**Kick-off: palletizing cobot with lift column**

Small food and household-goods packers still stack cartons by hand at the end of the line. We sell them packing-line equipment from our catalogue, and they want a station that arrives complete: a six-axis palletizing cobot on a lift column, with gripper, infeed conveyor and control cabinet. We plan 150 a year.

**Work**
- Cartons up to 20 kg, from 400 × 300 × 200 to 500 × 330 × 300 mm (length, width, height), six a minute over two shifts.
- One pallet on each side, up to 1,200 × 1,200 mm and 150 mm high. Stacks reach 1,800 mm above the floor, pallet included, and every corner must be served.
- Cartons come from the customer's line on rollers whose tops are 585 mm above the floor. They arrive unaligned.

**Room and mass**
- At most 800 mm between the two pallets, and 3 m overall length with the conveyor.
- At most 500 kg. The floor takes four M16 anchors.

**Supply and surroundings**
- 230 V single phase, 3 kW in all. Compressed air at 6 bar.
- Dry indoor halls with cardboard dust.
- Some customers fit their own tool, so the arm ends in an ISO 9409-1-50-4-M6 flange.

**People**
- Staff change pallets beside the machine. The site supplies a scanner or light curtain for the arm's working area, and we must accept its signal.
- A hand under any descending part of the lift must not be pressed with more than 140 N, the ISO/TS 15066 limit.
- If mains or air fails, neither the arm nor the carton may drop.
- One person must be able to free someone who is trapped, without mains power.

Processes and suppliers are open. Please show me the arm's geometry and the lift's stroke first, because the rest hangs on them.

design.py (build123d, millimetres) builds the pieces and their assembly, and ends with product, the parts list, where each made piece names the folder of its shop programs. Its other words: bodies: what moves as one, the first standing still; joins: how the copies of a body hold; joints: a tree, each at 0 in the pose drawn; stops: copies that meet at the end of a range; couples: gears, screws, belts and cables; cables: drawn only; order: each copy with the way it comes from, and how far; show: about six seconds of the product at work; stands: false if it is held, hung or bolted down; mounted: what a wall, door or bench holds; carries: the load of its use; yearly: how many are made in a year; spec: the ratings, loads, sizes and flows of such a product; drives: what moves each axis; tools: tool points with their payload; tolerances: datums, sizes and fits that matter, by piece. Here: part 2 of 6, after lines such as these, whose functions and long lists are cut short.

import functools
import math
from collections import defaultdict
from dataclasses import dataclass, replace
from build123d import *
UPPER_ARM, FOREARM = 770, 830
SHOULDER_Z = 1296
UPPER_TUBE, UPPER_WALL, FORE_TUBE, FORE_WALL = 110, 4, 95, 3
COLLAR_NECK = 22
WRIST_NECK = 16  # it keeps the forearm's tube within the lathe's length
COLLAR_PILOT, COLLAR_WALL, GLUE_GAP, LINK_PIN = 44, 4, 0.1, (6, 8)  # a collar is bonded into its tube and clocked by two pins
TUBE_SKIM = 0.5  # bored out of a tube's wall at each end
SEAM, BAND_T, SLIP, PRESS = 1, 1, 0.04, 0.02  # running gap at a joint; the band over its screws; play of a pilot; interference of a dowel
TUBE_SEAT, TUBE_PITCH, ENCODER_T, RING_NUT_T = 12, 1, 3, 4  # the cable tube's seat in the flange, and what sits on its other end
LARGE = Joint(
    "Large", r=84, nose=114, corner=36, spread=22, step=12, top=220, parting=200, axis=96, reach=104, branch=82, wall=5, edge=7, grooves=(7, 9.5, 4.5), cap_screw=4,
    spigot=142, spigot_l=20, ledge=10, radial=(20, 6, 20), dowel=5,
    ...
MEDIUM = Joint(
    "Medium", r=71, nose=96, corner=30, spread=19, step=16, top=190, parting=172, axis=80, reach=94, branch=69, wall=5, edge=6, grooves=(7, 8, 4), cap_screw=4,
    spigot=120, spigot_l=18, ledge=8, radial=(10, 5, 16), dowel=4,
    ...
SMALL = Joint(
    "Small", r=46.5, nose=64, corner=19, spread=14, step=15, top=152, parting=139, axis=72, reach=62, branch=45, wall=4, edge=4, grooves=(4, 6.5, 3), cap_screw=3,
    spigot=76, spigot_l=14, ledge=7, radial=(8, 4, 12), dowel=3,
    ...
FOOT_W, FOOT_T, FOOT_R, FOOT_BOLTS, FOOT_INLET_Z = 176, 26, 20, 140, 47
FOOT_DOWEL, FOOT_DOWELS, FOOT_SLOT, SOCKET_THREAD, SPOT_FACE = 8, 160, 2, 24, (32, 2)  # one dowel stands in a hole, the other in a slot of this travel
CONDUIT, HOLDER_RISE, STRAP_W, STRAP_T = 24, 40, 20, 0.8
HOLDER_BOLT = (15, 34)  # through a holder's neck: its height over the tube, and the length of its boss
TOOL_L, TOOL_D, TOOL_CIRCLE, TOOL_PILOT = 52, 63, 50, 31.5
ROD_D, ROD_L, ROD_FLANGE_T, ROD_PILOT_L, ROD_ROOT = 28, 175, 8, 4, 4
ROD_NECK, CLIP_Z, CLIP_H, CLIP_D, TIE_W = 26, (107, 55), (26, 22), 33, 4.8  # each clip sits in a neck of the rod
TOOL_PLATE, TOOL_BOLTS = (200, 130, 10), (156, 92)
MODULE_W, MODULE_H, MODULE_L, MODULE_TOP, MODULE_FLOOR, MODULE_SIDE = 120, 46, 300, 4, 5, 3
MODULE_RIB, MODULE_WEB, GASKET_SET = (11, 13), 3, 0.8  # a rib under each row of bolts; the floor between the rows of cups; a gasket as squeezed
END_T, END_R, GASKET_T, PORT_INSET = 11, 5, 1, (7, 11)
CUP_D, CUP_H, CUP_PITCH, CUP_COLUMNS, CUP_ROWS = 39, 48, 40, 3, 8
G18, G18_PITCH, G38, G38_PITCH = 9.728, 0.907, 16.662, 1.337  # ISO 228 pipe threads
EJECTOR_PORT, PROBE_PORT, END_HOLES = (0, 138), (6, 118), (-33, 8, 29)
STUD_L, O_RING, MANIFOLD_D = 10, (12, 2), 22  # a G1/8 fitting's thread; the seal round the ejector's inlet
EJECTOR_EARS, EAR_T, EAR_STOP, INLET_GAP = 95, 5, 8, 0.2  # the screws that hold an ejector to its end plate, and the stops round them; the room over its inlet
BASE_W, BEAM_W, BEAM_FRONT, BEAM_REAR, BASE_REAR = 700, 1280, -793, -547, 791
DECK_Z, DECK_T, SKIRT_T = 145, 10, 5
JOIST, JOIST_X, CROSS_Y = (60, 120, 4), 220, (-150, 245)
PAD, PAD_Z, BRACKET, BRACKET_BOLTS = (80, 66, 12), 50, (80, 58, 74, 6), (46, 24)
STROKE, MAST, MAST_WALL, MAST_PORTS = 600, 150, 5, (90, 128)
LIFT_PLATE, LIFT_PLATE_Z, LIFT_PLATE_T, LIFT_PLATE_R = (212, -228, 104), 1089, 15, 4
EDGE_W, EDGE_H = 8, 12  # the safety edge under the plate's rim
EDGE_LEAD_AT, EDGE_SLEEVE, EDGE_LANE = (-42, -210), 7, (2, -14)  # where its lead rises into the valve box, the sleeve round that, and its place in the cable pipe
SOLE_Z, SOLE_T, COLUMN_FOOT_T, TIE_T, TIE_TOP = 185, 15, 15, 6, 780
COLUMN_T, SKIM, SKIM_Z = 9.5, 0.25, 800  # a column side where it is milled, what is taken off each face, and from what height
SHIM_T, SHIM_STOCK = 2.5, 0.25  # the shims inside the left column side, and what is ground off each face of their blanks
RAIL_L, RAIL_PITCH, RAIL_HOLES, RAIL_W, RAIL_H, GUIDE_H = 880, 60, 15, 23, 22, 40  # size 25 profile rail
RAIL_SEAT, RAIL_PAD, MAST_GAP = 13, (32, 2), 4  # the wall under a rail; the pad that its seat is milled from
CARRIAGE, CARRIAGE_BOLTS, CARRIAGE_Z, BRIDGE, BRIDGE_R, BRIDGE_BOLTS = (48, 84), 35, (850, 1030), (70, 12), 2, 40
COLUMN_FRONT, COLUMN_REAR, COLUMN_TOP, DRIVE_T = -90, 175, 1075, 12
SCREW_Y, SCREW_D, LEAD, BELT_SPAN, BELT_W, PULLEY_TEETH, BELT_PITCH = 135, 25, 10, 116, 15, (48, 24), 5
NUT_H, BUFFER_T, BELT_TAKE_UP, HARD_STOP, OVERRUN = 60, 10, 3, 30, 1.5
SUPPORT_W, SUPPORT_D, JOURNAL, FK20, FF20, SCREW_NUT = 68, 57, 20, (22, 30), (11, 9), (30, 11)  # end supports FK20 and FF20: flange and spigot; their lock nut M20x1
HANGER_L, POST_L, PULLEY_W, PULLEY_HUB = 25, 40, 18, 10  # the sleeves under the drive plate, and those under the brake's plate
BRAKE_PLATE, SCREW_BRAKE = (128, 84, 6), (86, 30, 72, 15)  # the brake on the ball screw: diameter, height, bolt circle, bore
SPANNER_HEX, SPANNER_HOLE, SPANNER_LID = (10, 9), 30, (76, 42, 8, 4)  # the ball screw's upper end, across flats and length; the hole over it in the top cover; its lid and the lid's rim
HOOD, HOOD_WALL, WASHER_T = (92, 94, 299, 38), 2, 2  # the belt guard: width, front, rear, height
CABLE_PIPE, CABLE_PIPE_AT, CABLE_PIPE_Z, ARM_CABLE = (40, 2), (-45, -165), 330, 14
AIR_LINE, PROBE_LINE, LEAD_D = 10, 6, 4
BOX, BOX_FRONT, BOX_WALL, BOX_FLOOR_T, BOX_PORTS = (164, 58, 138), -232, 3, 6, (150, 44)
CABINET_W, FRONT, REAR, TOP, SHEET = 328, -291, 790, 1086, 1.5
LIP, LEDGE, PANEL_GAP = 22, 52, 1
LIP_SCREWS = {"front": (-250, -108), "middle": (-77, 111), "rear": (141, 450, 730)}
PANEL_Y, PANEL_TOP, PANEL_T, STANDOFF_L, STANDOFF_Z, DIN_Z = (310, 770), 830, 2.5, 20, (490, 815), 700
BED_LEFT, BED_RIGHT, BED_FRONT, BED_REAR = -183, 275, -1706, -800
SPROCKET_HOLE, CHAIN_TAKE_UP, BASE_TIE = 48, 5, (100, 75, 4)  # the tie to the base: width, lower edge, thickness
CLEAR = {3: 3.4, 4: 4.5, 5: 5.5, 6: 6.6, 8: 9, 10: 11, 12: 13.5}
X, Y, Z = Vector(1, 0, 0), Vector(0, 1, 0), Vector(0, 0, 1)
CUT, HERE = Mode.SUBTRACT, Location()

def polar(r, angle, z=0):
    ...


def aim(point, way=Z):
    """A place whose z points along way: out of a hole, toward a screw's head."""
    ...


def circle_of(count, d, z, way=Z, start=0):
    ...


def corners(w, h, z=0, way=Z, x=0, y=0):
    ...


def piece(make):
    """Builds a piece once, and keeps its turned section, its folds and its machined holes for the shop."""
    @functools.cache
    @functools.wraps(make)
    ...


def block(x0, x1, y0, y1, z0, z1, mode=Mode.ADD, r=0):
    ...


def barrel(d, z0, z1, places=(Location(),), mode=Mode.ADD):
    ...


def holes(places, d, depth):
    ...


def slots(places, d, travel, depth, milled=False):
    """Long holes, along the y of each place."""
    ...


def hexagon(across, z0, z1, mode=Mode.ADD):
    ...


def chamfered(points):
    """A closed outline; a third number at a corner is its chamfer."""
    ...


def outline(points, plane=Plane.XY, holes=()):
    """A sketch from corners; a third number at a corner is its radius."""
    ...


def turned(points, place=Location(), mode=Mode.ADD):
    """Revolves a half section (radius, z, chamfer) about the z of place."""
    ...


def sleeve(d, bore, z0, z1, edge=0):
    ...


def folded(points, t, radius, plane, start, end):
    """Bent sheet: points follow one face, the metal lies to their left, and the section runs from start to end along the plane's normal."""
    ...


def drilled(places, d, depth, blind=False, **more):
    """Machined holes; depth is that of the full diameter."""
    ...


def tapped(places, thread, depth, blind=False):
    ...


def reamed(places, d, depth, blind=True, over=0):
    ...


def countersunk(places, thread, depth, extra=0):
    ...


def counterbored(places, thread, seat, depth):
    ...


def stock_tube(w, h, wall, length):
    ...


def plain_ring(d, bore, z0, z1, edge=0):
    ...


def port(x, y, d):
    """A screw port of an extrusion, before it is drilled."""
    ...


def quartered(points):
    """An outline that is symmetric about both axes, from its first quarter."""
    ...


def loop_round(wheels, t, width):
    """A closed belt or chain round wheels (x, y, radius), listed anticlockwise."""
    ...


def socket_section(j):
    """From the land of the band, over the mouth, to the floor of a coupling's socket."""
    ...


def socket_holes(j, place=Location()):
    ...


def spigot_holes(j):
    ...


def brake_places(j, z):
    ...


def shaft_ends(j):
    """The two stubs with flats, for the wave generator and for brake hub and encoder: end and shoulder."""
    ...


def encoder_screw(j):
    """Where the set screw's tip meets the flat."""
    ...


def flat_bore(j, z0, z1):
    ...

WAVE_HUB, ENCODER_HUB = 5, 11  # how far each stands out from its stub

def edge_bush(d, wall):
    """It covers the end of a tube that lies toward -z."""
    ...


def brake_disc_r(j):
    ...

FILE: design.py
@piece
def make_brake(j):
    low, inner, pocket = j.shield_top, j.stub / 2 + 3, brake_disc_r(j) + 0.5
    with BuildPart() as brake:
        turned([(inner, low), (j.brake[0] / 2, low), (j.brake[0] / 2, j.brake_top, 0.5), (inner, j.brake_top), (inner, low + 5.1), (pocket, low + 5.1), (pocket, low + 1.9), (inner, low + 1.9)])
        counterbored(brake_places(j, j.brake_top), j.brake[2], j.brake[2] + 1, j.brake[1])
    return brake.part


@piece
def make_brake_disc(j):
    low, hub = j.shield_top + 1, j.stub / 2 + 2.5
    with BuildPart() as disc:
        turned([(0, low), (hub, low), (hub, low + 1), (brake_disc_r(j), low + 1), (brake_disc_r(j), low + 4), (hub, low + 4), (hub, j.brake_top + 1), (0, j.brake_top + 1)])
        flat_bore(j, low, j.brake_top + 1)
    return disc.part


@piece
def make_motor_encoder(j):
    """Its set screw also keeps the brake's hub on the shaft."""
    low, web, top, r = j.brake_top + 1, shaft_ends(j)[1][0], j.encoder_z + ENCODER_T, j.stub / 2
    with BuildPart() as ring:
        turned([(0, low), (r + ENCODER_HUB, low), (r + ENCODER_HUB, top), (r + 6, top), (r + 6, web), (0, web)])
        flat_bore(j, low, web)
        barrel(3, -1, j.flat + ENCODER_HUB, [encoder_screw(j)], CUT)
    return ring.part


@piece
def make_output_encoder(j):
    return plain_ring(j.stub + 10, j.tube[2] + PRESS, j.encoder_z, j.encoder_z + ENCODER_T)


@piece
def make_ring_nut(j):
    return plain_ring(j.tube[2] + 4, j.tube[2], 0, RING_NUT_T, 0.3)


@piece
def make_spacer(j):
    with BuildPart() as spacer:
        hexagon(5, 0, j.board_z - j.shield_top)
        barrel(3, -6, 0)
        holes([Pos(0, 0, j.board_z - j.shield_top)], 3, 8)
    return spacer.part


# ================================================================ Foot, arm tubes, conduit holders

FOOT_Z = LIFT_PLATE_Z + LIFT_PLATE_T - (SHOULDER_Z - LARGE.axis)  # its underside, from J1's seam
FOOT_INLET = Plane((0, LARGE.branch - SPOT_FACE[1], FOOT_Z + FOOT_INLET_Z), x_dir=X, z_dir=Y).location
FOOT_BORE = LARGE.spigot - 2 * LARGE.ledge


def foot_section():
    j = LARGE
    return [(j.branch - 10, FOOT_Z), (j.branch, FOOT_Z), (j.branch, -j.spigot_l), *socket_section(j), (FOOT_BORE / 2, -j.spigot_l), (FOOT_BORE / 2, -j.spigot_l - 12), (j.branch - 10, -j.spigot_l - 26)]


def foot_dowels(z, way):
    return circle_of(2, FOOT_DOWELS, z, way)


@piece
def make_foot():
    with BuildPart() as foot:
        block(-FOOT_W / 2, FOOT_W / 2, -FOOT_W / 2, FOOT_W / 2, FOOT_Z, FOOT_Z + FOOT_T, r=FOOT_R)
        barrel(2 * LARGE.branch - 10, FOOT_Z, 0, mode=CUT)
        turned(foot_section())
        socket_holes(LARGE)
        drilled(corners(FOOT_BOLTS, FOOT_BOLTS, FOOT_Z + FOOT_T), CLEAR[12], FOOT_T)
        hole, slot = foot_dowels(FOOT_Z, -Z)
        reamed([hole], FOOT_DOWEL, FOOT_DOWEL + 1, over=PRESS)
        slots([Plane(slot.position, x_dir=Y, z_dir=-Z).location], FOOT_DOWEL + PRESS, FOOT_SLOT, FOOT_DOWEL + 1, milled=True)
        tapped([FOOT_INLET], SOCKET_THREAD, 11)
        barrel(SPOT_FACE[0], 0, SPOT_FACE[1], [FOOT_INLET], CUT)
    return foot.part


ARM_PLUG_AT, ARM_PLUG_L, PLUG_THREAD = aim((-24, 0, 22), -X), 52, 23  # on the socket in the foot


@piece
def make_arm_socket():
    with BuildPart() as socket:
        turned([(0, -10), (SOCKET_THREAD / 2, -10), (SOCKET_THREAD / 2, 0), (15, 0), (15, 6, 1), (13, 6), (13, 35, 5), (0, 35)])
        barrel(PLUG_THREAD, -24, 10, [ARM_PLUG_AT])
    return socket.part


@piece
def make_arm_plug():
    with BuildPart() as plug:
        turned([(0, 10), (PLUG_THREAD / 2, 10), (PLUG_THREAD / 2, 0), (14, 0, 0.5), (14, 18, 1), (12, 18), (12, 38), (11, 38), (11, ARM_PLUG_L, 2), (0, ARM_PLUG_L)])
    return plug.part


def link_pins(d, z, start=0):
    """Across a link, where its bending leaves the tube unloaded; each is drilled and reamed through tube and collar together, once they are bonded."""
    return [aim(polar(d / 2, start + side, z), polar(1, start + side)) for side in (0, 180)]


def tube_seat(d, wall):
    """The radius to which a tube's ends are bored."""
    return d / 2 - wall + TUBE_SKIM


def collar(j, skin, neck, tube, wall, bore):
    """A tube's end that plugs into a housing's branch; skin runs from the seam to the tube."""
    spigot, pilot = (j.spigot - SLIP) / 2, tube_seat(tube, wall) - GLUE_GAP
    inner = pilot - COLLAR_WALL
    flare = [(inner, 5), (bore / 2, 3)] if inner > bore / 2 + 0.1 else []
    with BuildPart() as part:
        turned([(bore / 2, -j.spigot_l, 1), (spigot, -j.spigot_l, 0.8), (spigot, -SEAM), *skin, (tube / 2, neck), (pilot, neck), (pilot, neck + COLLAR_PILOT, 0.8), (inner, neck + COLLAR_PILOT, 0.5), *flare])
        spigot_holes(j)
        reamed(link_pins(2 * pilot, neck + COLLAR_PILOT / 2, 90), LINK_PIN[0], COLLAR_WALL + 0.5, blind=False, over=-PRESS)
    return part.part


@piece
def make_shoulder_collar():
    r = LARGE.branch
    return collar(LARGE, [(r, -SEAM, 0.5), (r, 8, 2), (r - 11, 8), (r - 11, 12, 1), (UPPER_TUBE / 2 + 4, 14), (UPPER_TUBE / 2, 18)], COLLAR_NECK, UPPER_TUBE, UPPER_WALL, 94.8)


@piece
def make_elbow_collar():
    r = MEDIUM.branch - 2
    return collar(MEDIUM, [(r, -SEAM, 0.5), (r, 7, 2), (r - 6, 9), (UPPER_TUBE / 2, 18)], COLLAR_NECK, UPPER_TUBE, UPPER_WALL, 88)


@piece
def make_wrist_collar():
    return collar(SMALL, [(FORE_TUBE / 2, -SEAM, 2)], WRIST_NECK, FORE_TUBE, FORE_WALL, 52)


@piece
def make_forearm_collar():
    j, pilot = MEDIUM, tube_seat(FORE_TUBE, FORE_WALL) - GLUE_GAP
    low, inner = -j.spigot_l - COLLAR_NECK - 4, pilot - COLLAR_WALL
    with BuildPart() as part:
        turned([(inner, low - COLLAR_PILOT, 0.5), (pilot, low - COLLAR_PILOT, 0.8), (pilot, low), (FORE_TUBE / 2, low), (FORE_TUBE / 2, low + 4), (FORE_TUBE / 2 + 4, low + 11), (j.branch - 10, low + 14),
                (j.branch, low + 16, 2), (j.branch, -j.spigot_l), *socket_section(j), (inner, -j.spigot_l, 3)])
        socket_holes(j)
        reamed(link_pins(2 * pilot, low - COLLAR_PILOT / 2), LINK_PIN[0], COLLAR_WALL + 0.5, blind=False, over=-PRESS)
    return part.part


UPPER_TUBE_AT = (LARGE.reach + COLLAR_NECK, UPPER_ARM - MEDIUM.reach - COLLAR_NECK)  # from J2's axis
FORE_TUBE_AT = (MEDIUM.axis + MEDIUM.spigot_l + COLLAR_NECK + 4, FOREARM - SMALL.reach - WRIST_NECK)  # from J3's axis


def tube_pins(d, ends):
    return link_pins(d, ends[0] + COLLAR_PILOT / 2) + link_pins(d, ends[1] - COLLAR_PILOT / 2)


def arm_tube(d, wall, ends):
    (low, high), r, seat, deep = ends, d / 2, tube_seat(d, wall), COLLAR_PILOT + 1
    with BuildPart() as tube:
        turned([(seat, low, 0.5), (r, low), (r, high), (seat, high, 0.5), (seat, high - deep), (r - wall, high - deep - 1), (r - wall, low + deep + 1), (seat, low + deep)])
        reamed(tube_pins(d, ends), LINK_PIN[0], wall + 0.5, blind=False, over=-PRESS)
    return tube.part


@piece
def make_upper_arm_tube():
    return arm_tube(UPPER_TUBE, UPPER_WALL, UPPER_TUBE_AT)


@piece
def make_forearm_tube():
    return arm_tube(FORE_TUBE, FORE_WALL, FORE_TUBE_AT)


def strap(tube):
    """A steel band round a tube along z, with a tensioning screw on each side of the holder, which stands on +x."""
    with BuildPart() as band:
        sleeve(tube + 2 * STRAP_T, tube, -STRAP_W / 2, STRAP_W / 2)
        for side in (1, -1):
            lug = aim(polar(tube / 2 + 5, side * 38), polar(1, side * 128))
            barrel(9, -10, 10, [lug])
            barrel(12, 10, 14, [lug])
    return band.part


def holder_bolt(tube):
    return aim((tube / 2 + HOLDER_BOLT[0], HOLDER_BOLT[1] / 2, 0), Y)


def holder(tube):
    r, eye = tube / 2 + STRAP_T, tube / 2 + HOLDER_RISE
    with BuildPart() as part:
        extrude(outline([(r - 4, -17), (r + 8, -17), (r + 14, -12), (eye - 19, -12), (eye - 17, -19), (eye + 18, -19, 5), (eye + 18, 19, 5), (eye - 17, 19), (eye - 19, 12), (r + 14, 12), (r + 8, 17), (r - 4, 17)]), 13, both=True)
        barrel(13, -HOLDER_BOLT[1], 0, [holder_bolt(tube)])
        holes([holder_bolt(tube)], CLEAR[6], HOLDER_BOLT[1])
        barrel(2 * r, -13, 13, mode=CUT)
        turned([(0, -13), (CONDUIT / 2 + 3, -13), (CONDUIT / 2 + 0.5, -4), (CONDUIT / 2 + 0.5, 4), (CONDUIT / 2 + 3, 13), (0, 13)], Pos(eye, 0), CUT)
    return part.part


@piece
def make_upper_arm_strap():
    return strap(UPPER_TUBE)


@piece
def make_forearm_strap():
    return strap(FORE_TUBE)


@piece
def make_upper_arm_holder():
    return holder(UPPER_TUBE)


@piece
def make_forearm_holder():
    return holder(FORE_TUBE)


# ================================================================ Tool

def tool_places(z, way):
    return circle_of(4, TOOL_CIRCLE, z, way, start=45)


@piece
def make_tool_flange():
    j = SMALL
    with BuildPart() as flange:
        turned([(TOOL_PILOT / 2, -TOOL_L, 0.5), (TOOL_D / 2, -TOOL_L, 0.8), (TOOL_D / 2, -41), (35, -39), (35, -33), (40, -29), (40, -23), (j.branch, -18), (j.branch, -j.spigot_l), *socket_section(j),
                (j.spigot / 2 - j.ledge - 2, -j.spigot_l), (j.spigot / 2 - j.ledge - 2, -26), (14, -34), (14, 7 - TOOL_L), (TOOL_PILOT / 2, 7 - TOOL_L)])
        socket_holes(j)
        tapped(tool_places(-TOOL_L, -Z), 6, 10, blind=True)
        reamed([aim((TOOL_CIRCLE / 2, 0, -TOOL_L), -Z)], 6, 6.5)
    return flange.part


def rod_necks():
    return [(z - 0.25, z + h + 0.25) for z, h in zip(CLIP_Z, CLIP_H)][::-1]


def rod_end():
    """From the pilot's face to the rim of the flange, whose face is z = 0."""
    pilot, rim = (TOOL_PILOT - SLIP) / 2, TOOL_D / 2 - 0.5
    return chamfered([(0, -ROD_PILOT_L), (pilot, -ROD_PILOT_L, 0.5), (pilot, 0), (rim, 0, 0.4), (rim, ROD_FLANGE_T, 0.4), (0, ROD_FLANGE_T)])[:-1]


ROD_ENDS = (HERE, Pos(0, 0, ROD_L) * Rot(180, 0, 0))


@piece
def make_rod():
    """Turned in one piece with both flanges."""
    r, end = ROD_D / 2, [*rod_end(), (ROD_D / 2, ROD_FLANGE_T, ROD_ROOT)]
    necks = [corner for low, high in rod_necks() for corner in ((r, low), (ROD_NECK / 2, low), (ROD_NECK / 2, high), (r, high))]
    with BuildPart() as rod:
        revolve(outline(end + necks + [(x, ROD_L - z, *root) for x, z, *root in end[::-1]], Plane.XZ), Axis.Z)
        for at in ROD_ENDS:
            drilled([at * p for p in tool_places(0, -Z)], CLEAR[6], ROD_FLANGE_T)
            reamed([at * aim((TOOL_CIRCLE / 2, 0, 0), -Z)], 6, ROD_FLANGE_T, blind=False, over=-PRESS)
    return rod.part


def tool_bolts(z):
    return corners(*TOOL_BOLTS, z) + corners(2 * MODULE_W - TOOL_BOLTS[0], TOOL_BOLTS[1], z)


@piece
def make_tool_plate():
    w, l, t = TOOL_PLATE
    with BuildPart() as plate:
        block(-w / 2, w / 2, -l / 2, l / 2, 0, t, r=8)
        barrel(TOOL_PILOT, 0, t, mode=CUT)
        tapped(tool_places(t, Z), 6, t)
        reamed([aim((TOOL_CIRCLE / 2, 0, t))], 6, t, blind=False, over=PRESS)
        drilled(tool_bolts(t), CLEAR[6], t)
    return plate.part


RIB_X = (TOOL_BOLTS[0] - MODULE_W) / 2


def module_ports(z, way=Z):
    return corners(MODULE_W - 2 * PORT_INSET[0], MODULE_H - 2 * PORT_INSET[1], z, way)

def module_section():
    """The vacuum beam's extrusion: a chamber with four screw ports and two ribs, a groove in each flank and two in its top."""
    w, h, (x, y) = MODULE_W / 2, MODULE_H / 2, (MODULE_W / 2 - PORT_INSET[0], MODULE_H / 2 - PORT_INSET[1])
    half = [(w - 1, -h), (w, 1 - h), (w, -7), (w - 1.2, -6.5), (w - 1.2, -4.5), (w, -4), (w, h - 5), (w - 1.5, h - 1.5), (w - 5, h), (38, h), (37.5, h - 1.5), (34.5, h - 1.5), (34, h)]
    floor = [(8, MODULE_FLOOR - h), (10, MODULE_WEB - h), (CUP_PITCH - 10, MODULE_WEB - h), (CUP_PITCH - 8, MODULE_FLOOR - h), (x - 5, MODULE_FLOOR - h)]
    flank = [(x - 5, 3 - y), (x - 3, 5 - y), (w - MODULE_SIDE - 1, 5 - y), (w - MODULE_SIDE - 1, y - 5), (x - 3, y - 5), (x - 5, y - 3), (x - 5, h - MODULE_TOP)]
    rib = [(RIB_X + side * (MODULE_RIB[0] / 2 + root), h - deep) for side, root, deep in ((1, 1.5, MODULE_TOP), (1, 0, MODULE_RIB[1]), (-1, 0, MODULE_RIB[1]), (-1, 1.5, MODULE_TOP))]
    room = floor + flank + rib
    mirrored = [points + [(-a, b) for a, b in points[::-1]] for points in (half, room)]
    return mirrored[0], [mirrored[1], *(port(p.position.X, p.position.Y, 3) for p in module_ports(0))]


def cup_places():
    """On a vacuum beam, which lies along z with its cups toward -y."""
    return [aim(((a - (CUP_COLUMNS - 1) / 2) * CUP_PITCH, -MODULE_H / 2, (b - (CUP_ROWS - 1) / 2) * CUP_PITCH), -Y) for a in range(CUP_COLUMNS) for b in range(CUP_ROWS)]


def inlet_places():
    """Drive air for the ejector; and the probe line, open to the chamber, which senses the vacuum and blows the carton off."""
    return [aim((x, MODULE_H / 2, z), Y) for x, z in (EJECTOR_PORT, PROBE_PORT)]


EJECTOR_SCREW = aim((RIB_X, MODULE_H / 2, EJECTOR_PORT[1]), Y)
EJECTOR_INLET, EJECTOR_BOSS = inlet_places()[0] * Pos(0, 0, -MODULE_TOP - INLET_GAP), EJECTOR_SCREW * Pos(0, 0, -MODULE_RIB[1])
INLET_GROOVE, INLET_THREAD = 0.8 * O_RING[1] - INLET_GAP, STUD_L - MODULE_TOP + 1.5


def ejector_ears(z):
    return [aim((side * EJECTOR_EARS / 2, 0, z), -Z) for side in (-1, 1)]


@piece
def make_vacuum_beam():
    skin, rooms = module_section()
    with BuildPart() as beam:
        extrude(outline(skin, holes=rooms), MODULE_L / 2, both=True)
        for way in (1, -1):
            tapped(module_ports(way * MODULE_L / 2, Z * way), 4, 10, blind=True)
        tapped(cup_places(), G18, MODULE_FLOOR)
        drilled(inlet_places()[:1], 10, MODULE_TOP)
        tapped(inlet_places()[1:], G18, MODULE_TOP)
        drilled([EJECTOR_SCREW], CLEAR[5], MODULE_RIB[1])
        tapped([aim((a * RIB_X, MODULE_H / 2, b * TOOL_BOLTS[1] / 2), Y) for a in (-1, 1) for b in (-1, 1)], 6, 8, blind=True)
    return beam.part


def end_holes(z):
    return [aim((x, 0, z)) for x in END_HOLES]


def end_plate(ports):
    with BuildPart() as plate:
        block(0.2 - MODULE_W / 2, MODULE_W / 2 - 0.2, -MODULE_H / 2 - 1, MODULE_H / 2 + 1, 0, END_T, r=END_R)
        drilled(module_ports(END_T), CLEAR[4], END_T)
        if ports:  # the ejector's exhausts
            countersunk(end_holes(END_T), 5, END_T)
            tapped(ejector_ears(0), 4, 7.3, blind=True)
    return plate.part


@piece
def make_front_end_plate():
    return end_plate(True)


@piece
def make_rear_end_plate():
    return end_plate(False)


@piece
def make_gasket():
    with BuildPart() as gasket:
        block(0.5 - MODULE_W / 2, MODULE_W / 2 - 0.5, -MODULE_H / 2, MODULE_H / 2, 0, GASKET_T, r=END_R)
        holes(module_ports(GASKET_T), CLEAR[4], GASKET_T)
        holes(end_holes(GASKET_T), CLEAR[5], GASKET_T)
        holes(ejector_ears(0), EAR_STOP + 0.5, GASKET_T)
    return gasket.part


@piece
def make_ejector():
    """Multi-stage ejector inside a beam. Two screws draw its exhausts into the front gasket, as far as its stops. The air fitting is screwed into its inlet, through the beam,
    so the drive air pries at nothing and can't reach the chamber; the fitting pulls it evenly onto both ribs, and its O-ring seals only against the vacuum"""
    top, back, front, (bore, cord) = EJECTOR_INLET.position.Y, MODULE_H / 2 - MODULE_RIB[1], MODULE_L / 2, O_RING
    with BuildPart() as ejector:
        block(-42, 42, -8, back, front - 90, front, r=3)
        block(-10, 10, back, top, EJECTOR_PORT[1] - 12, front)
        block(-EJECTOR_EARS / 2 - 5, EJECTOR_EARS / 2 + 5, -5, 5, front - EAR_T, front, r=3)
        barrel(EAR_STOP, -GASKET_SET, 0, ejector_ears(front))
        holes(ejector_ears(front - EAR_T), CLEAR[4], EAR_T + GASKET_SET)
        holes([aim((x, -8, front - 62), -Y) for x in END_HOLES], 10, 8)  # suction ports, with non-return flaps
        turned([(bore / 2, -INLET_GROOVE), (bore / 2 + 1.35 * cord, -INLET_GROOVE), (bore / 2 + 1.35 * cord, 0), (bore / 2, 0)], EJECTOR_INLET, CUT)
        holes([EJECTOR_INLET], G18, INLET_THREAD)
        holes([EJECTOR_INLET], 4, 12)
        holes([EJECTOR_BOSS], 5, 8)
        holes(end_holes(front), CLEAR[5], 70)
    return ejector.part


@piece
def make_inlet_seal():
    with BuildPart() as ring:
        Torus(sum(O_RING) / 2, O_RING[1] / 2)
    return ring.part


@piece
def make_sealing_washer():
    return plain_ring(10, 5.3, 0, 1)


@piece
def make_cup():
    r, waist = CUP_D / 2, 10
    with BuildPart() as cup:
        turned([(2.5, -MODULE_FLOOR), (G18 / 2, -MODULE_FLOOR), (G18 / 2, 0), (8, 0), (8, 9), (waist, 10), (r, 19), (r, 21), (waist + 2, 27), (r, 33), (r, 35), (waist + 2, 41), (r, CUP_H - 1), (r, CUP_H), (r - 2, CUP_H),
                (waist, 41), (r - 3, 34), (waist, 27), (r - 3, 20), (waist - 2, 12), (2.5, 12)])
    return cup.part


@piece
def make_push_in_fitting():
    with BuildPart() as fitting:
        turned([(2, -STUD_L), (G18 / 2, -STUD_L), (G18 / 2, 0), (6, 0), (6, 15), (4.5, 15), (4.5, 17), (6, 17), (6, 18.5), (3, 18.5), (3, 5), (2, 5)])
        hexagon(13, 0, 5)
        barrel(4, -STUD_L, 5, mode=CUT)
    return fitting.part


CONDUIT_Y = -36  # beside the rod


def rod_clip(bore, height):
    with BuildPart() as clip:
        barrel(CLIP_D, 0, height, [HERE, Pos(0, CONDUIT_Y)])
        block(-9, 9, CONDUIT_Y, 0, 0, height)
        barrel(ROD_NECK, 0, height, mode=CUT)
        barrel(bore, 0, height, [Pos(0, CONDUIT_Y)], CUT)
        block(0.6 - ROD_NECK / 2, ROD_NECK / 2 - 0.6, 0, ROD_D, 0, height, CUT)  # its mouth, which snaps over the rod
    return clip.part


@piece
def make_conduit_clip():
    return rod_clip(CONDUIT + 1, CLIP_H[0])


@piece
def make_manifold_clip():
    return rod_clip(MANIFOLD_D, CLIP_H[1])


@piece
def make_cable_tie():
    loop = loop_round([(0, 0, CLIP_D / 2), (0, CONDUIT_Y, CLIP_D / 2)], 1.2, TIE_W)
    with BuildPart() as tie:
        add(loop)
        block(CLIP_D / 2, CLIP_D / 2 + 5, CONDUIT_Y / 2 - 4, CONDUIT_Y / 2 + 4, -3.5, 3.5, r=1)
    return tie.part


MANIFOLD_PORTS = ((-4, AIR_LINE), (6.5, PROBE_LINE))  # y and tube; each feeds its own row of outlets


def manifold_outlets():
    return [aim((side * 17, y, -37), X * side) for side in (-1, 1) for y in (-6, 6)]


@piece
def make_manifold():
    with BuildPart() as manifold:
        turned([(0, -46), (14, -46, 2), (14, -28), (12.5, -18), (12.5, 0), (MANIFOLD_D / 2, 0), (MANIFOLD_D / 2, 30), (0, 30)])
        barrel(11, -12, 0, manifold_outlets())
        for y, d in MANIFOLD_PORTS:
            barrel(d, -42, 30, [Pos(0, y)], CUT)
        holes(manifold_outlets(), 6, 17)
    return manifold.part


# ================================================================ Base

UNDER_DECK = DECK_Z - DECK_T
WALL_X = CABINET_W / 2
PANEL_X = SHEET - WALL_X + STANDOFF_L
LIP_X = WALL_X + LIP / 2 + 1
COLUMN_X = MAST / 2 + GUIDE_H  # where a carriage lies on a column side
COLUMN_Z = DECK_Z + COLUMN_FOOT_T
PAD_X = {"front": (BEAM_W - PAD[0]) / 2 - 2, "rear": (BASE_W - PAD[0]) / 2 - 2}


def lip_places(part, z, sides=(-1, 1)):
    nose = [aim((0, FRONT - LIP / 2 - 1, z))] if part == "front" else []
    return [aim((side * LIP_X, y, z)) for side in sides for y in LIP_SCREWS[part]] + nose


def column_bolts(z):
    return [aim((x, y, z)) for x in (-105, -35, 35, 105) for y in (COLUMN_FRONT - 26, COLUMN_REAR + 26)]


def panel_bolts(z):
    return [aim((PANEL_X + 30, y, z)) for y in (PANEL_Y[0] + 40, sum(PANEL_Y) / 2, PANEL_Y[1] - 40)]


@piece
def make_deck():
    half = [(BEAM_W / 2, BEAM_FRONT, 10), (BEAM_W / 2, BEAM_REAR, 2), (BASE_W / 2, BEAM_REAR, 5), (BASE_W / 2, BASE_REAR, 2)]
    with BuildPart() as deck:
        extrude(outline(half + [(-x, y, r) for x, y, r in half[::-1]], Plane.XY.offset(UNDER_DECK)), DECK_T)
        tapped([p for part in LIP_SCREWS for p in lip_places(part, DECK_Z)], 5, DECK_T)
        tapped(column_bolts(DECK_Z), 10, DECK_T)
        tapped(panel_bolts(DECK_Z), 6, DECK_T)
    return deck.part


def base_tie_bolts(y):
    return [Plane(((BED_LEFT + BED_RIGHT) / 2 + side * 30, y, BASE_TIE[1] + 28), x_dir=X, z_dir=-Y).location for side in (-1, 1)]


@piece
def make_front_skirt():
    x, back = BEAM_W / 2, BEAM_REAR - SKIRT_T
    with BuildPart() as skirt:
        folded([(-x, back), (-x, BEAM_FRONT), (x, BEAM_FRONT), (x, back)], SKIRT_T, SKIRT_T, Plane.XY, 0, UNDER_DECK)
        holes([aim((side * reach, BEAM_FRONT, 95), -Y) for side in (-1, 1) for reach in (380, 490)], 11, SKIRT_T)
        tapped(base_tie_bolts(BEAM_FRONT), 8, SKIRT_T)
    return skirt.part


@piece
def make_side_skirt():
    with BuildPart() as skirt:
        folded([(BEAM_W / 2 - 4, BEAM_REAR), (BASE_W / 2, BEAM_REAR), (BASE_W / 2, BASE_REAR - SKIRT_T)], SKIRT_T, SKIRT_T, Plane.XY, -UNDER_DECK / 2, UNDER_DECK / 2)
    return skirt.part


@piece
def make_rear_skirt():
    with BuildPart() as skirt:
        block(-BASE_W / 2, BASE_W / 2, BASE_REAR - SKIRT_T, BASE_REAR, 0, UNDER_DECK)
    return skirt.part


@piece
def make_joist():
    return stock_tube(*JOIST, BASE_REAR - BEAM_FRONT - 2 * SKIRT_T - 1)


@piece
def make_cross_joist():
    return stock_tube(*JOIST, 2 * JOIST_X - JOIST[0])


def bracket_bolts(y):
    return [aim((a * BRACKET_BOLTS[0] / 2, y, PAD_Z - 4 + b * BRACKET_BOLTS[1] / 2), -Y) for a in (-1, 1) for b in (-1, 1)]


@piece
def make_bracket_pad():
    with BuildPart() as pad:
        block(-PAD[0] / 2, PAD[0] / 2, -PAD[2], 0, PAD_Z - PAD[1] / 2, PAD_Z + PAD[1] / 2)
        tapped(bracket_bolts(-PAD[2]), 10, PAD[2])
    return pad.part


@piece
def make_floor_bracket():
    w, reach, h, t = BRACKET
    with BuildPart() as bracket:
        folded([(-PAD[2] - reach, 0), (-PAD[2], 0), (-PAD[2], h)], t, t + 2, Plane.YZ, -w / 2, w / 2)
        holes([aim((0, -PAD[2] - reach + 22, t))], 18, t)  # for an M16 anchor
        drilled(bracket_bolts(-PAD[2] - t), CLEAR[10], t)
    return bracket.part


# ================================================================ Lift

MAST_Z = SOLE_Z + SOLE_T
MAST_L = LIFT_PLATE_Z - MAST_Z
RAIL_Z = MAST_Z + 5
MOTOR_Y = SCREW_Y + BELT_SPAN
SUPPORT_Z = MAST_Z + NUT_H + STROKE + BUFFER_T  # the fixed support's underside
DRIVE_Z = SUPPORT_Z + FK20[0] + HANGER_L
SCREW_NUT_Z = SUPPORT_Z + sum(FK20)
BELT_Z = SCREW_NUT_Z + SCREW_NUT[1] + 3 + PULLEY_W / 2
SCREW_BRAKE_Z = DRIVE_Z + DRIVE_T + POST_L + BRAKE_PLATE[2]
PULLEY_R = [teeth * BELT_PITCH / math.tau - 0.57 for teeth in PULLEY_TEETH]  # HTD 5M, over the teeth
PULLEY_BORE = (17, 19)
PIPE_BORE = CABLE_PIPE[0] - 2 * CABLE_PIPE[1]
BUFFER_AT, HARD_STOP_AT = [(side * 60, 0) for side in (-1, 1)], [(0, side * 60) for side in (-1, 1)]


def rail_bolts(side, x):
    first = RAIL_Z + (RAIL_L - (RAIL_HOLES - 1) * RAIL_PITCH) / 2
    return [aim((side * x, 0, first + k * RAIL_PITCH), X * side) for k in range(RAIL_HOLES)]


def carriage_bolts(x, heights=CARRIAGE_Z):
    return [aim((x, a * CARRIAGE_BOLTS / 2, z + b * CARRIAGE_BOLTS / 2), X) for z in heights for a in (-1, 1) for b in (-1, 1)]


def drive_bolts(z, sides=(-1, 1)):
    return [aim((side * (COLUMN_X + COLUMN_T / 2) - SHIM_T * (side < 0), y, z)) for side in sides for y in (105, 160)]


def nut_bolts(z):
    return [Pos(0, SCREW_Y) * p for p in circle_of(4, 51, z, start=45)]


def support_holes(z, way=Z):
    return circle_of(4, 70, z, way, start=45)


def support_bolts(z, way=Z):
    return [Pos(0, SCREW_Y) * p for p in support_holes(z, way)]


def motor_bolts(z):
    return [Pos(0, MOTOR_Y) * p for p in circle_of(4, 90, z, start=45)]


def guard_bolts(z):
    return [aim((side * (HOOD[0] / 2 + 3), (SCREW_Y + MOTOR_Y) / 2, z)) for side in (-1, 1)]


def post_bolts(z):
    return corners(BRAKE_PLATE[0] - 20, 50, z, y=SCREW_Y)


def screw_brake_bolts(z):
    return circle_of(3, SCREW_BRAKE[2], z, start=90)


BRIDGE_Y = MAST / 2 + 2 + BRIDGE[1] / 2
BRIDGE_AT = [Plane((0, side * BRIDGE_Y + BRIDGE[1] / 2, z), x_dir=X, z_dir=-Y).location for z in CARRIAGE_Z for side in (-1, 1)]


def bridge_bolts(x, sides=(-1, 1)):
    return [aim((side * x, up * BRIDGE_BOLTS / 2, BRIDGE[1] / 2), X * side) for side in sides for up in (-1, 1)]


@piece
def make_column_foot():
    with BuildPart() as foot:
        block(-COLUMN_X - 25, COLUMN_X + 25, COLUMN_FRONT - 44, COLUMN_REAR + 44, DECK_Z, COLUMN_Z, r=10)
        drilled(column_bolts(COLUMN_Z), CLEAR[10], COLUMN_FOOT_T)
        tapped(support_bolts(COLUMN_Z), 6, COLUMN_FOOT_T)
        tapped([aim((x, y, COLUMN_Z)) for x, y in BUFFER_AT], 8, COLUMN_FOOT_T)
    return foot.part


@piece
def make_column_side():
    """Welded only below the carriages; beside them it is milled flat, and the bridges hold both sides parallel."""
    with BuildPart() as side:
        shape = [(COLUMN_FRONT, COLUMN_Z), (COLUMN_REAR, COLUMN_Z), (COLUMN_REAR, DRIVE_Z), (-COLUMN_FRONT, DRIVE_Z), (-COLUMN_FRONT, COLUMN_TOP, 10), (COLUMN_FRONT, COLUMN_TOP)]
        face = Plane.YZ.offset(COLUMN_X - SKIM)
        extrude(outline(shape, face), COLUMN_T + 2 * SKIM)
        for x in (COLUMN_X - SKIM, COLUMN_X + COLUMN_T):
            block(x, x + SKIM, COLUMN_FRONT, COLUMN_REAR, SKIM_Z, COLUMN_TOP, CUT)
        for low in (260, 520):  # windows for greasing
            extrude(outline([(-30, low, 30), (125, low, 30), (125, low + 200, 30), (-30, low + 200, 30)], face), COLUMN_T + 2 * SKIM, mode=CUT)
        drilled(carriage_bolts(COLUMN_X + COLUMN_T), CLEAR[6], COLUMN_T)
        drilled([place * p for place in BRIDGE_AT for p in bridge_bolts(COLUMN_X + COLUMN_T, (1,))], CLEAR[6], COLUMN_T)
        tapped(drive_bolts(DRIVE_Z, (1,)), 5, 13, blind=True)
    return side.part


@piece
def make_column_bridge():
    """Milled to the width over two carriages."""
    with BuildPart() as bridge:
        block(-COLUMN_X, COLUMN_X, -BRIDGE[0] / 2, BRIDGE[0] / 2, 0, BRIDGE[1], r=BRIDGE_R)
        tapped(bridge_bolts(COLUMN_X), 6, 13, blind=True)
    return bridge.part


SHIM_AT = [Plane((-COLUMN_X, 0, z), x_dir=Y, z_dir=-X).location for z in CARRIAGE_Z]


@piece
def make_column_shim():
    """Behind a left carriage and its two bridges. It is ground to the gap that is measured there after welding, from 2 to 3 mm; the bridges then pull both sides parallel."""
    y = BRIDGE_Y + BRIDGE[1] / 2
    with BuildPart() as shim:
        block(-y, y, -CARRIAGE[1] / 2, CARRIAGE[1] / 2, 0, SHIM_T, r=3)
        holes(corners(CARRIAGE_BOLTS, CARRIAGE_BOLTS, SHIM_T) + corners(2 * BRIDGE_Y, BRIDGE_BOLTS, SHIM_T), 7, SHIM_T)
    return shim.part


@piece
def make_hard_stop():
    """If the lift runs through its buffers, the sole lands on it before the safety edge reaches the floor of its well."""
    with BuildPart() as stop:
        block(-HARD_STOP / 2, HARD_STOP / 2, -HARD_STOP / 2, HARD_STOP / 2, 0, SOLE_Z - COLUMN_Z - OVERRUN)
    return stop.part


CLAMP_AT = Plane((88, COLUMN_FRONT - TIE_T, CABLE_PIPE_Z + STROKE / 2), x_dir=X, z_dir=-Y).location


CLAMPED = ((8, 8, ARM_CABLE), (-2, 8, LEAD_D), (-10, 8, AIR_LINE), (-2, 15, LEAD_D))  # place across the clamp and over its foot, diameter


def clamp_bolts(z):
    return [Pos(side * 22, 0, z) for side in (-1, 1)]


@piece
def make_cable_clamp():
    with BuildPart() as clamp:
        block(-28, 28, -8, 8, 0, 20, r=3)
        for across, over, d in CLAMPED:
            barrel(d, -8, 8, [aim((across, 0, over), Y)], CUT)
        holes(clamp_bolts(20), CLEAR[5], 20)
    return clamp.part


def column_tie(clamp):
    x = COLUMN_X + COLUMN_T / 2
    with BuildPart() as tie:
        block(-x - SHIM_T, x, 0, TIE_T, COLUMN_Z, TIE_TOP)
        for low in (260, 520):
            extrude(outline([(-60, low, 30), (60, low, 30), (60, low + 200, 30), (-60, low + 200, 30)], Plane.XZ), TIE_T, both=True, mode=CUT)
        if clamp:
            tapped([Pos(0, TIE_T - COLUMN_FRONT) * CLAMP_AT * p for p in clamp_bolts(0)], 5, TIE_T)
    return tie.part


@piece
def make_column_front():
    return column_tie(clamp=True)


@piece
def make_column_back():
    return column_tie(clamp=False)


def mast_section():
    """The mast's extrusion: a square tube with a thick pad for each rail and four screw ports."""
    h, room, (x, y) = MAST / 2, MAST / 2 - MAST_WALL, (MAST_PORTS[0] / 2, MAST_PORTS[1] / 2)
    skin = [(h + RAIL_PAD[1], RAIL_PAD[0] / 2), (h, RAIL_PAD[0] / 2 + RAIL_PAD[1]), (h, 24), (h - 1, 25), (h - 1, 28), (h, 29), (h, h - 6), (h - 2, h - 2), (h - 6, h), (22, h), (21, h - 1), (18, h - 1), (17, h)]
    inside = [(h - RAIL_SEAT, 12), (room, 20), (room, room - 4), (room - 4, room), (x + 11, room), (x + 9, y - 5), (x + 5, y - 9), (x - 5, y - 9), (x - 9, y - 5), (x - 11, room)]
    return quartered(skin), [quartered(inside), *(port(p.position.X, p.position.Y, 7) for p in corners(*MAST_PORTS))]


SEAT_EDGE = RAIL_PAD[0] / 2 + RAIL_PAD[1]
SEATS = {1: (-RAIL_W / 2, SEAT_EDGE), -1: (-SEAT_EDGE, SEAT_EDGE)}  # milled from y to y: the right rail lies against a shoulder, and the left one follows it


@piece
def make_mast():
    skin, rooms = mast_section()
    with BuildPart() as mast:
        extrude(outline(skin, Plane.XY.offset(MAST_Z), rooms), MAST_L)
        for side, across in SEATS.items():
            block(side * MAST / 2, side * (MAST / 2 + RAIL_PAD[1]), *across, MAST_Z, LIFT_PLATE_Z, CUT)
        tapped(corners(*MAST_PORTS, LIFT_PLATE_Z) + corners(*MAST_PORTS, MAST_Z, -Z), 10, 26, blind=True)
        tapped(rail_bolts(1, MAST / 2) + rail_bolts(-1, MAST / 2), 6, RAIL_SEAT)
    return mast.part


@piece
def make_mast_sole():
    h = MAST / 2
    with BuildPart() as sole:
        extrude(outline([(-h, -h, 8), (h, -h, 8), (h, h, 8), (38, h + 25, 10), (38, SCREW_Y + 38, 20), (-38, SCREW_Y + 38, 20), (-38, h + 25, 10), (-h, h, 8)], Plane.XY.offset(SOLE_Z)), SOLE_T)
        barrel(SCREW_D + 7, SOLE_Z, MAST_Z, [Pos(0, SCREW_Y)], CUT)
        drilled(corners(*MAST_PORTS, SOLE_Z, -Z), CLEAR[10], SOLE_T)
        tapped(nut_bolts(MAST_Z), 6, SOLE_T)
    return sole.part


def box_bolts(z, way):
    return corners(120, 96, z, way, y=BOX_FRONT + BOX[2] / 2)


BOX_FLOOR = LIFT_PLATE_Z + LIFT_PLATE_T + BOX_FLOOR_T
VALVE_AT = Pos(35, BOX_FRONT + BOX[2] / 2, BOX_FLOOR)


def valve_bolts(z, way):
    return [VALVE_AT * aim((0, y, z - BOX_FLOOR), way) for y in (-25, 25)]


@piece
def make_lift_plate():
    top = LIFT_PLATE_Z + LIFT_PLATE_T
    with BuildPart() as plate:
        block(-LIFT_PLATE[0] / 2, LIFT_PLATE[0] / 2, *LIFT_PLATE[1:], LIFT_PLATE_Z, top, r=LIFT_PLATE_R)
        barrel(PIPE_BORE, LIFT_PLATE_Z, top, [Pos(*CABLE_PIPE_AT)], CUT)
        countersunk(corners(*MAST_PORTS, top), 10, LIFT_PLATE_T, extra=0.3)
        tapped(corners(FOOT_BOLTS, FOOT_BOLTS, top), 12, LIFT_PLATE_T)
        reamed(foot_dowels(top, Z), FOOT_DOWEL, FOOT_DOWEL, over=-PRESS)
        countersunk(box_bolts(LIFT_PLATE_Z, -Z) + valve_bolts(LIFT_PLATE_Z, -Z), 4, LIFT_PLATE_T, extra=0.3)
        drilled([aim((*EDGE_LEAD_AT, top))], EDGE_SLEEVE + 1, LIFT_PLATE_T)
    return plate.part


def plate_rim(grow):
    """The lift plate's plan, so much larger all round: left, right, front, rear."""
    return -LIFT_PLATE[0] / 2 - grow, LIFT_PLATE[0] / 2 + grow, LIFT_PLATE[1] - grow, LIFT_PLATE[2] + grow


@piece
def make_safety_edge():
    """A closed rubber frame, flush with the plate's rim, that meets a hand before the steel does; its hollow and contact strips are left solid"""
    (x, y), low = EDGE_LEAD_AT, LIFT_PLATE_Z - EDGE_H
    with BuildPart() as edge:
        block(*plate_rim(0), low, LIFT_PLATE_Z, r=LIFT_PLATE_R)
        block(*plate_rim(-EDGE_W), low, LIFT_PLATE_Z, CUT, r=1)
        fillet(edge.edges().group_by(Axis.Z)[0], 3)
        block(x - 6, x + 6, LIFT_PLATE[1] + EDGE_W, y + 6, LIFT_PLATE_Z - 3, LIFT_PLATE_Z)  # the lead's outlet; its sleeve lines the holes in plate and box
        barrel(EDGE_SLEEVE, LIFT_PLATE_Z, BOX_FLOOR + 1, [Pos(x, y)])
    return edge.part


@piece
def make_cable_pipe():
    return plain_ring(CABLE_PIPE[0], PIPE_BORE, CABLE_PIPE_Z, LIFT_PLATE_Z)


@piece
def make_pipe_bush():
    return edge_bush(*CABLE_PIPE)


@piece
def make_drive_plate():
    x, top = COLUMN_X + COLUMN_T + SHIM_T, DRIVE_Z + DRIVE_T
    half = [(x, 2 - COLUMN_FRONT, 5), (x, COLUMN_REAR + 10, 10), (55, MOTOR_Y + 52, 10)]
    with BuildPart() as plate:
        extrude(outline(half + [(-a, b, r) for a, b, r in half[::-1]], Plane.XY.offset(DRIVE_Z)), DRIVE_T)
        barrel(SUPPORT_D + 0.4, DRIVE_Z, top, [Pos(0, SCREW_Y)], CUT)
        slots([Pos(0, MOTOR_Y, top)], 70.5, 2 * BELT_TAKE_UP, DRIVE_T)  # the motor slides in to take the belt, and back to tension it
        slots(motor_bolts(top), CLEAR[5], 2 * BELT_TAKE_UP, DRIVE_T, milled=True)
        drilled(drive_bolts(top), CLEAR[5], DRIVE_T)
        tapped(support_bolts(top) + post_bolts(top), 6, DRIVE_T)
        tapped(guard_bolts(top), 4, DRIVE_T)
    return plate.part


@piece
def make_spacer_sleeve(length):
    return plain_ring(12, 6.4, 0, length)


@piece
def make_brake_plate():
    (w, l, t), top = BRAKE_PLATE, SCREW_BRAKE_Z
    with BuildPart() as plate:
        block(-w / 2, w / 2, SCREW_Y - l / 2, SCREW_Y + l / 2, top - t, top, r=8)
        holes([Pos(0, SCREW_Y, top)], SCREW_BRAKE[3] + 4, t)
        drilled(post_bolts(top), CLEAR[6], t)
        tapped([Pos(0, SCREW_Y) * p for p in screw_brake_bolts(top)], 4, t)
    return plate.part


BRAKE_DISC_D, BRAKE_HUB_D, BRAKE_HUB_TOP = 62, 27, SCREW_BRAKE[1] + 10


@piece
def make_screw_brake():
    """It holds the ball screw itself, so the lift stays up without its belt."""
    r, h, inner, pocket = SCREW_BRAKE[0] / 2, SCREW_BRAKE[1], BRAKE_HUB_D / 2 + 0.5, BRAKE_DISC_D / 2 + 0.5
    with BuildPart() as brake:
        turned([(inner, 0), (r, 0), (r, h, 1), (inner, h), (inner, 8.1), (pocket, 8.1), (pocket, 2.9), (inner, 2.9)])
        holes(screw_brake_bolts(h), CLEAR[4], h)
    return brake.part


def shaft_bore(d, z0, z1):
    """A hub's bore for a shaft of that diameter with a flat 1 deep."""
    with BuildSketch(Plane.XY.offset(z0)) as hole:
        Circle((d + SLIP) / 2)
        with Locations((d - 1 + SLIP / 2, 0)):
            Rectangle(d, d, mode=CUT)
    extrude(hole.sketch, z1 - z0, mode=CUT)


def hub_screw(bore, z):
    """Where the set screw of a hub, 6 thick, meets the flat."""
    return aim((bore / 2 - 1, 0, z), X)


BRAKE_SCREW = hub_screw(SCREW_BRAKE[3], BRAKE_HUB_TOP - 5)


@piece
def make_screw_brake_disc():
    hub, r = BRAKE_HUB_D / 2, BRAKE_DISC_D / 2
    with BuildPart() as disc:  # it floats on its hub
        turned([(0, 1), (hub, 1), (hub, 3), (r, 3), (r, 8), (hub, 8), (hub, BRAKE_HUB_TOP), (0, BRAKE_HUB_TOP)])
        shaft_bore(SCREW_BRAKE[3], 1, BRAKE_HUB_TOP)
        barrel(5, -1, 7, [BRAKE_SCREW], CUT)
    return disc.part


@piece
def make_belt_guard():
    (w, front, rear, h), low = HOOD, DRIVE_Z + DRIVE_T
    with BuildPart() as guard:
        block(-w / 2, w / 2, front - HOOD_WALL, rear, low, low + h, r=8)
        barrel(11, 0, h, guard_bolts(low))
        block(HOOD_WALL - w / 2, w / 2 - HOOD_WALL, front, rear - HOOD_WALL, low, low + h - HOOD_WALL, CUT, r=8 - HOOD_WALL)
        holes(guard_bolts(low + h), CLEAR[4], h)
        holes([Pos(0, SCREW_Y, low + h)], SCREW_BRAKE[3] + 4, HOOD_WALL)
    return guard.part


def rail_section(gap):
    w, x = RAIL_W / 2 + gap, MAST / 2
    half = [(x - gap, w), (x + 6, w), (x + 9, w - 3), (x + 13, w - 3), (x + 16, w), (x + RAIL_H + gap, w)]
    return outline(half + [(a, -b) for a, b in half[::-1]])


@piece
def make_rail():
    with BuildPart() as rail:
        extrude(Pos(0, 0, RAIL_Z) * rail_section(0), RAIL_L)
        counterbored(rail_bolts(1, MAST / 2 + RAIL_H), 6, 9, RAIL_H)
    return rail.part

@piece
def make_carriage():
    with BuildPart() as carriage:
        block(MAST / 2 + 5.5, COLUMN_X, -CARRIAGE[0] / 2, CARRIAGE[0] / 2, -CARRIAGE[1] / 2, CARRIAGE[1] / 2, r=2)
        extrude(rail_section(0.04), CARRIAGE[1], both=True, mode=CUT)
        holes(carriage_bolts(COLUMN_X, (0,)), 6, 8)
    return carriage.part


@piece
def make_ball_screw():
    """Its ends are machined for FF20 and FK20, then for pulley, brake and a ratchet spanner, which raises the lift without mains."""
    r, end, wheel, brake = SCREW_D / 2, JOURNAL / 2, PULLEY_BORE[0] / 2, SCREW_BRAKE[3] / 2
    low, shoulder = COLUMN_Z + 2, COLUMN_Z + sum(FF20) + 1
    seat, neck, high = BELT_Z - PULLEY_W / 2, BELT_Z + PULLEY_W / 2 + PULLEY_HUB, SCREW_BRAKE_Z + BRAKE_HUB_TOP + 1
    with BuildPart() as screw:
        turned([(0, low), (end, low, 0.5), (end, shoulder), (r, shoulder, 0.5), (r, SUPPORT_Z, 0.5), (end, SUPPORT_Z), (end, seat, 0.5), (wheel, seat), (wheel, neck, 0.5), (brake, neck), (brake, high, 0.5), (0, high)])
        block(wheel - 1, end, -end, end, seat, neck, CUT)
        block(brake - 1, end, -end, end, neck, high, CUT)
        hexagon(SPANNER_HEX[0], high, high + SPANNER_HEX[1])
    return screw.part


@piece
def make_screw_lock_nut():
    with BuildPart() as nut:
        hexagon(SCREW_NUT[0], 2, SCREW_NUT[1])
        barrel(JOURNAL + 6, 0, 2)
        barrel(JOURNAL, 0, SCREW_NUT[1], mode=CUT)
    return nut.part


@piece
def make_ball_nut():
    with BuildPart() as nut:
        turned([(SCREW_D / 2 + 0.04, MAST_Z), (31, MAST_Z, 0.5), (31, MAST_Z + 12, 0.5), (20, MAST_Z + 12), (20, MAST_Z + NUT_H, 0.5), (SCREW_D / 2 + 0.04, MAST_Z + NUT_H)])
        holes([Pos(0, -SCREW_Y) * p for p in nut_bolts(MAST_Z + 12)], CLEAR[6], 12)
    return nut.part


def support_housing(flange, spigot):
    block(-SUPPORT_W / 2, SUPPORT_W / 2, -SUPPORT_W / 2, SUPPORT_W / 2, 0, flange, r=6)
    barrel(SUPPORT_D, 0, flange + spigot)


FF20_SEAT, FK20_SEAT = 6.5, 10  # the depth of their counterbores


@piece
def make_floating_bearing():
    with BuildPart() as unit:
        support_housing(*FF20)
        barrel(JOURNAL + SLIP, 0, sum(FF20), mode=CUT)
        counterbored(support_holes(FF20[0]), 6, FF20_SEAT, FF20[0])
    return unit.part


def support_row(play):
    """Where the fixed support's housing meets the inner rings and collars of its bearing pair"""
    r = JOURNAL / 2 + 3.5 + play
    return [(r, 0), (r, 12 - play), (r + 5, 12 - play), (r + 5, 40 + play), (r, 40 + play), (r, sum(FK20))]


@piece
def make_fixed_bearing():
    with BuildPart() as unit:
        support_housing(*FK20)
        turned([(0, sum(FK20)), (0, 0), *support_row(0.03)], mode=CUT)
        counterbored(support_holes(0, -Z), 6, FK20_SEAT, FK20[0])
    return unit.part


@piece
def make_fixed_bearing_rings():
    bore = (JOURNAL + PRESS) / 2
    with BuildPart() as rings:
        turned([(bore, sum(FK20)), (bore, 0), *support_row(0)])
    return rings.part


@piece
def make_upper_buffer():
    return plain_ring(48, SCREW_D + 4, -BUFFER_T, 0)


@piece
def make_lower_buffer():
    with BuildPart() as buffer:
        barrel(25, 0, SOLE_Z - COLUMN_Z)
        barrel(8, -12, 0)
    return buffer.part


@piece
def make_lift_motor():
    with BuildPart() as motor:
        block(-40, 40, -40, 40, -10, 0, r=5)
        barrel(76, -130, -10)
        barrel(70, -175, 3)
        block(-12, 12, 30, 52, -150, -100, r=3)
        barrel(19.06, -30, 3, mode=CUT)
        holes(circle_of(4, 90, 0, start=45), CLEAR[5], 10)
    return motor.part


@piece
def make_lift_motor_shaft():
    with BuildPart() as shaft:
        barrel(19, -30, BELT_Z + PULLEY_W / 2 + 1 - DRIVE_Z)
        block(8.5, 10, -10, 10, BELT_Z - PULLEY_W / 2 - 1 - PULLEY_HUB - DRIVE_Z, 50, CUT)
    return shaft.part


PULLEY_SCREWS = hub_screw(PULLEY_BORE[0], (PULLEY_W + PULLEY_HUB) / 2), hub_screw(PULLEY_BORE[1], -(PULLEY_W + PULLEY_HUB) / 2 - 1)


@piece
def make_screw_pulley():
    """Without flanges, so that the belt slides on from above; its teeth are left plain"""
    r, w, hub = PULLEY_R[0], PULLEY_W / 2, PULLEY_BORE[0] / 2 + 6
    with BuildPart() as wheel:
        turned([(0, -w), (r, -w, 0.5), (r, w, 1), (hub, w), (hub, w + PULLEY_HUB), (0, w + PULLEY_HUB)])
        shaft_bore(PULLEY_BORE[0], -w, w + PULLEY_HUB)
        barrel(5, -1, 7, PULLEY_SCREWS[:1], CUT)
    return wheel.part


@piece
def make_motor_pulley():
    """Its two flanges guide the belt; its teeth are left plain"""
    r, w, hub = PULLEY_R[1], PULLEY_W / 2, PULLEY_BORE[1] / 2 + 6
    with BuildPart() as wheel:
        turned([(0, -w - 1 - PULLEY_HUB), (hub, -w - 1 - PULLEY_HUB), (hub, -w - 1), (r + 3, -w - 1), (r + 3, -w), (r, -w), (r, w), (r + 3, w), (r + 3, w + 1), (0, w + 1)])
        shaft_bore(PULLEY_BORE[1], -w - 1 - PULLEY_HUB, w + 1)
        barrel(5, -1, 7, PULLEY_SCREWS[1:], CUT)
    return wheel.part


@piece
def make_timing_belt():
    return loop_round([(0, SCREW_Y, PULLEY_R[0]), (0, MOTOR_Y, PULLEY_R[1])], 1.8, BELT_W)


# ================================================================ Valve box; it lies along z, its front at z = 0

BOX_AT = Plane((0, BOX_FRONT, LIFT_PLATE_Z + LIFT_PLATE_T + BOX[1] / 2), x_dir=X, z_dir=-Y).location
BOX_OUTLETS = {"conduit": (-42, 41, CONDUIT), "cable": (-95, 15, ARM_CABLE)}  # in the left wall: z, how far its elbow stands off, what it takes
ELBOW_L = 30


def box_outlet(name):
    return Plane((-BOX[0] / 2, 0, BOX_OUTLETS[name][0]), x_dir=Z, z_dir=-X).location


def outlet_elbow(name):
    _, stand_off, d = BOX_OUTLETS[name]
    with BuildPart() as fitting:
        turned([(0, -13), (10, -13), (10, 0), (12.5, 0), (12.5, stand_off + d / 2 + 3, 4), (0, stand_off + d / 2 + 3)])
        barrel(d + 6, 4, ELBOW_L, [aim((0, 0, stand_off), -X)])
        barrel(17, -13, stand_off + 7, mode=CUT)
        barrel(d + 0.5, 0, ELBOW_L, [aim((0, 0, stand_off), -X)], CUT)
    return fitting.part


@piece
def make_conduit_elbow():
    return outlet_elbow("conduit")


@piece
def make_cable_elbow():
    return outlet_elbow("cable")


def in_box(places):
    return [BOX_AT.inverse() * p for p in places]


BOX_INLET = in_box([aim((*CABLE_PIPE_AT, LIFT_PLATE_Z + LIFT_PLATE_T), -Z)])[0]


def box_section():
    w, h, x, y = BOX[0] / 2, BOX[1] / 2, BOX_PORTS[0] / 2, BOX_PORTS[1] / 2
    inside = [(w - BOX_WALL, y - 5), (x - 2, y - 5), (x - 5, y - 2), (x - 5, h - BOX_FLOOR_T)]
    return quartered([(w, h - 1), (w - 1, h)]), [quartered(inside), *(port(p.position.X, p.position.Y, 3) for p in corners(*BOX_PORTS))]


@piece
def make_valve_box():
    skin, rooms = box_section()
    floor = LIFT_PLATE_Z + LIFT_PLATE_T
    with BuildPart() as box:
        extrude(outline(skin, Plane.XY.offset(-BOX[2]), rooms), BOX[2])
        tapped(corners(*BOX_PORTS) + corners(*BOX_PORTS, -BOX[2], -Z), 4, 10, blind=True)
        tapped(in_box(box_bolts(floor, -Z)), 4, BOX_FLOOR_T)
        drilled(in_box(valve_bolts(floor, -Z)), CLEAR[4], BOX_FLOOR_T)
        drilled(in_box([aim((*EDGE_LEAD_AT, floor), -Z)]), EDGE_SLEEVE + 1, BOX_FLOOR_T)
        drilled([BOX_INLET], 25, BOX_FLOOR_T)
        holes([BOX_INLET], PIPE_BORE, BOX_FLOOR_T)
        drilled([box_outlet(name) for name in BOX_OUTLETS], 20.5, BOX_WALL)
    return box.part


SWITCH_PORTS = [aim((0, y, -8), -Z) for y in (-5, 5)]  # air, lead
GAUGE_PORT, BLOW_OFF_PORT = aim((-14, -28, 22), -X), aim((-14, 27, 27), -X)  # both on the blow-off valve's outlet


def switch_bolts(z):
    return [aim((x, 0, z), -Z) for x in (-10, 10)]


def box_end(switch):
    with BuildPart() as end:
        block(-BOX[0] / 2, BOX[0] / 2, -BOX[1] / 2 + 0.5, BOX[1] / 2, 0, 2, r=1.5)
        holes(corners(*BOX_PORTS, 2), CLEAR[4], 2)
        if switch:
            holes(switch_bolts(0), CLEAR[3], 2)
            block(-5.5, 5.5, -10.5, 10.5, 0, 2, CUT, r=5)
    return end.part


@piece
def make_box_front():
    return box_end(True)


@piece
def make_box_back():
    return box_end(False)


@piece
def make_vacuum_switch():
    with BuildPart() as switch:
        block(-16, 16, -16, 16, 2, 27, r=3)
        block(-11, 11, -8, 10, 26, 27, CUT)
        holes(switch_bolts(2), 3, 6)
        block(-5, 5, -10, 10, -8, 2, r=4.9)
        holes(SWITCH_PORTS, 4, 8)
    return switch.part


@piece
def make_solenoid_valve():
    with BuildPart() as valve:
        block(-14, 14, -35, 35, 0, 35, r=2)
        block(-11, 11, 35, 60, 4, 34, r=2)
        holes([aim((0, y, 0), -Z) for y in (-25, 25)], 4, 8)
        holes([aim((-14, y, 22), -X) for y in (-12, 12)], AIR_LINE, 12)
        holes([GAUGE_PORT], 4, 10)
        holes([BLOW_OFF_PORT], PROBE_LINE, 10)
    return valve.part


# ================================================================ Cabinet

WALL_TOP = TOP - SHEET
SPANNER_AT, SPANNER_LID_AT, LID_SWITCH_AT = (Pos(x, SCREW_Y, TOP) for x in (0, 15, 36))
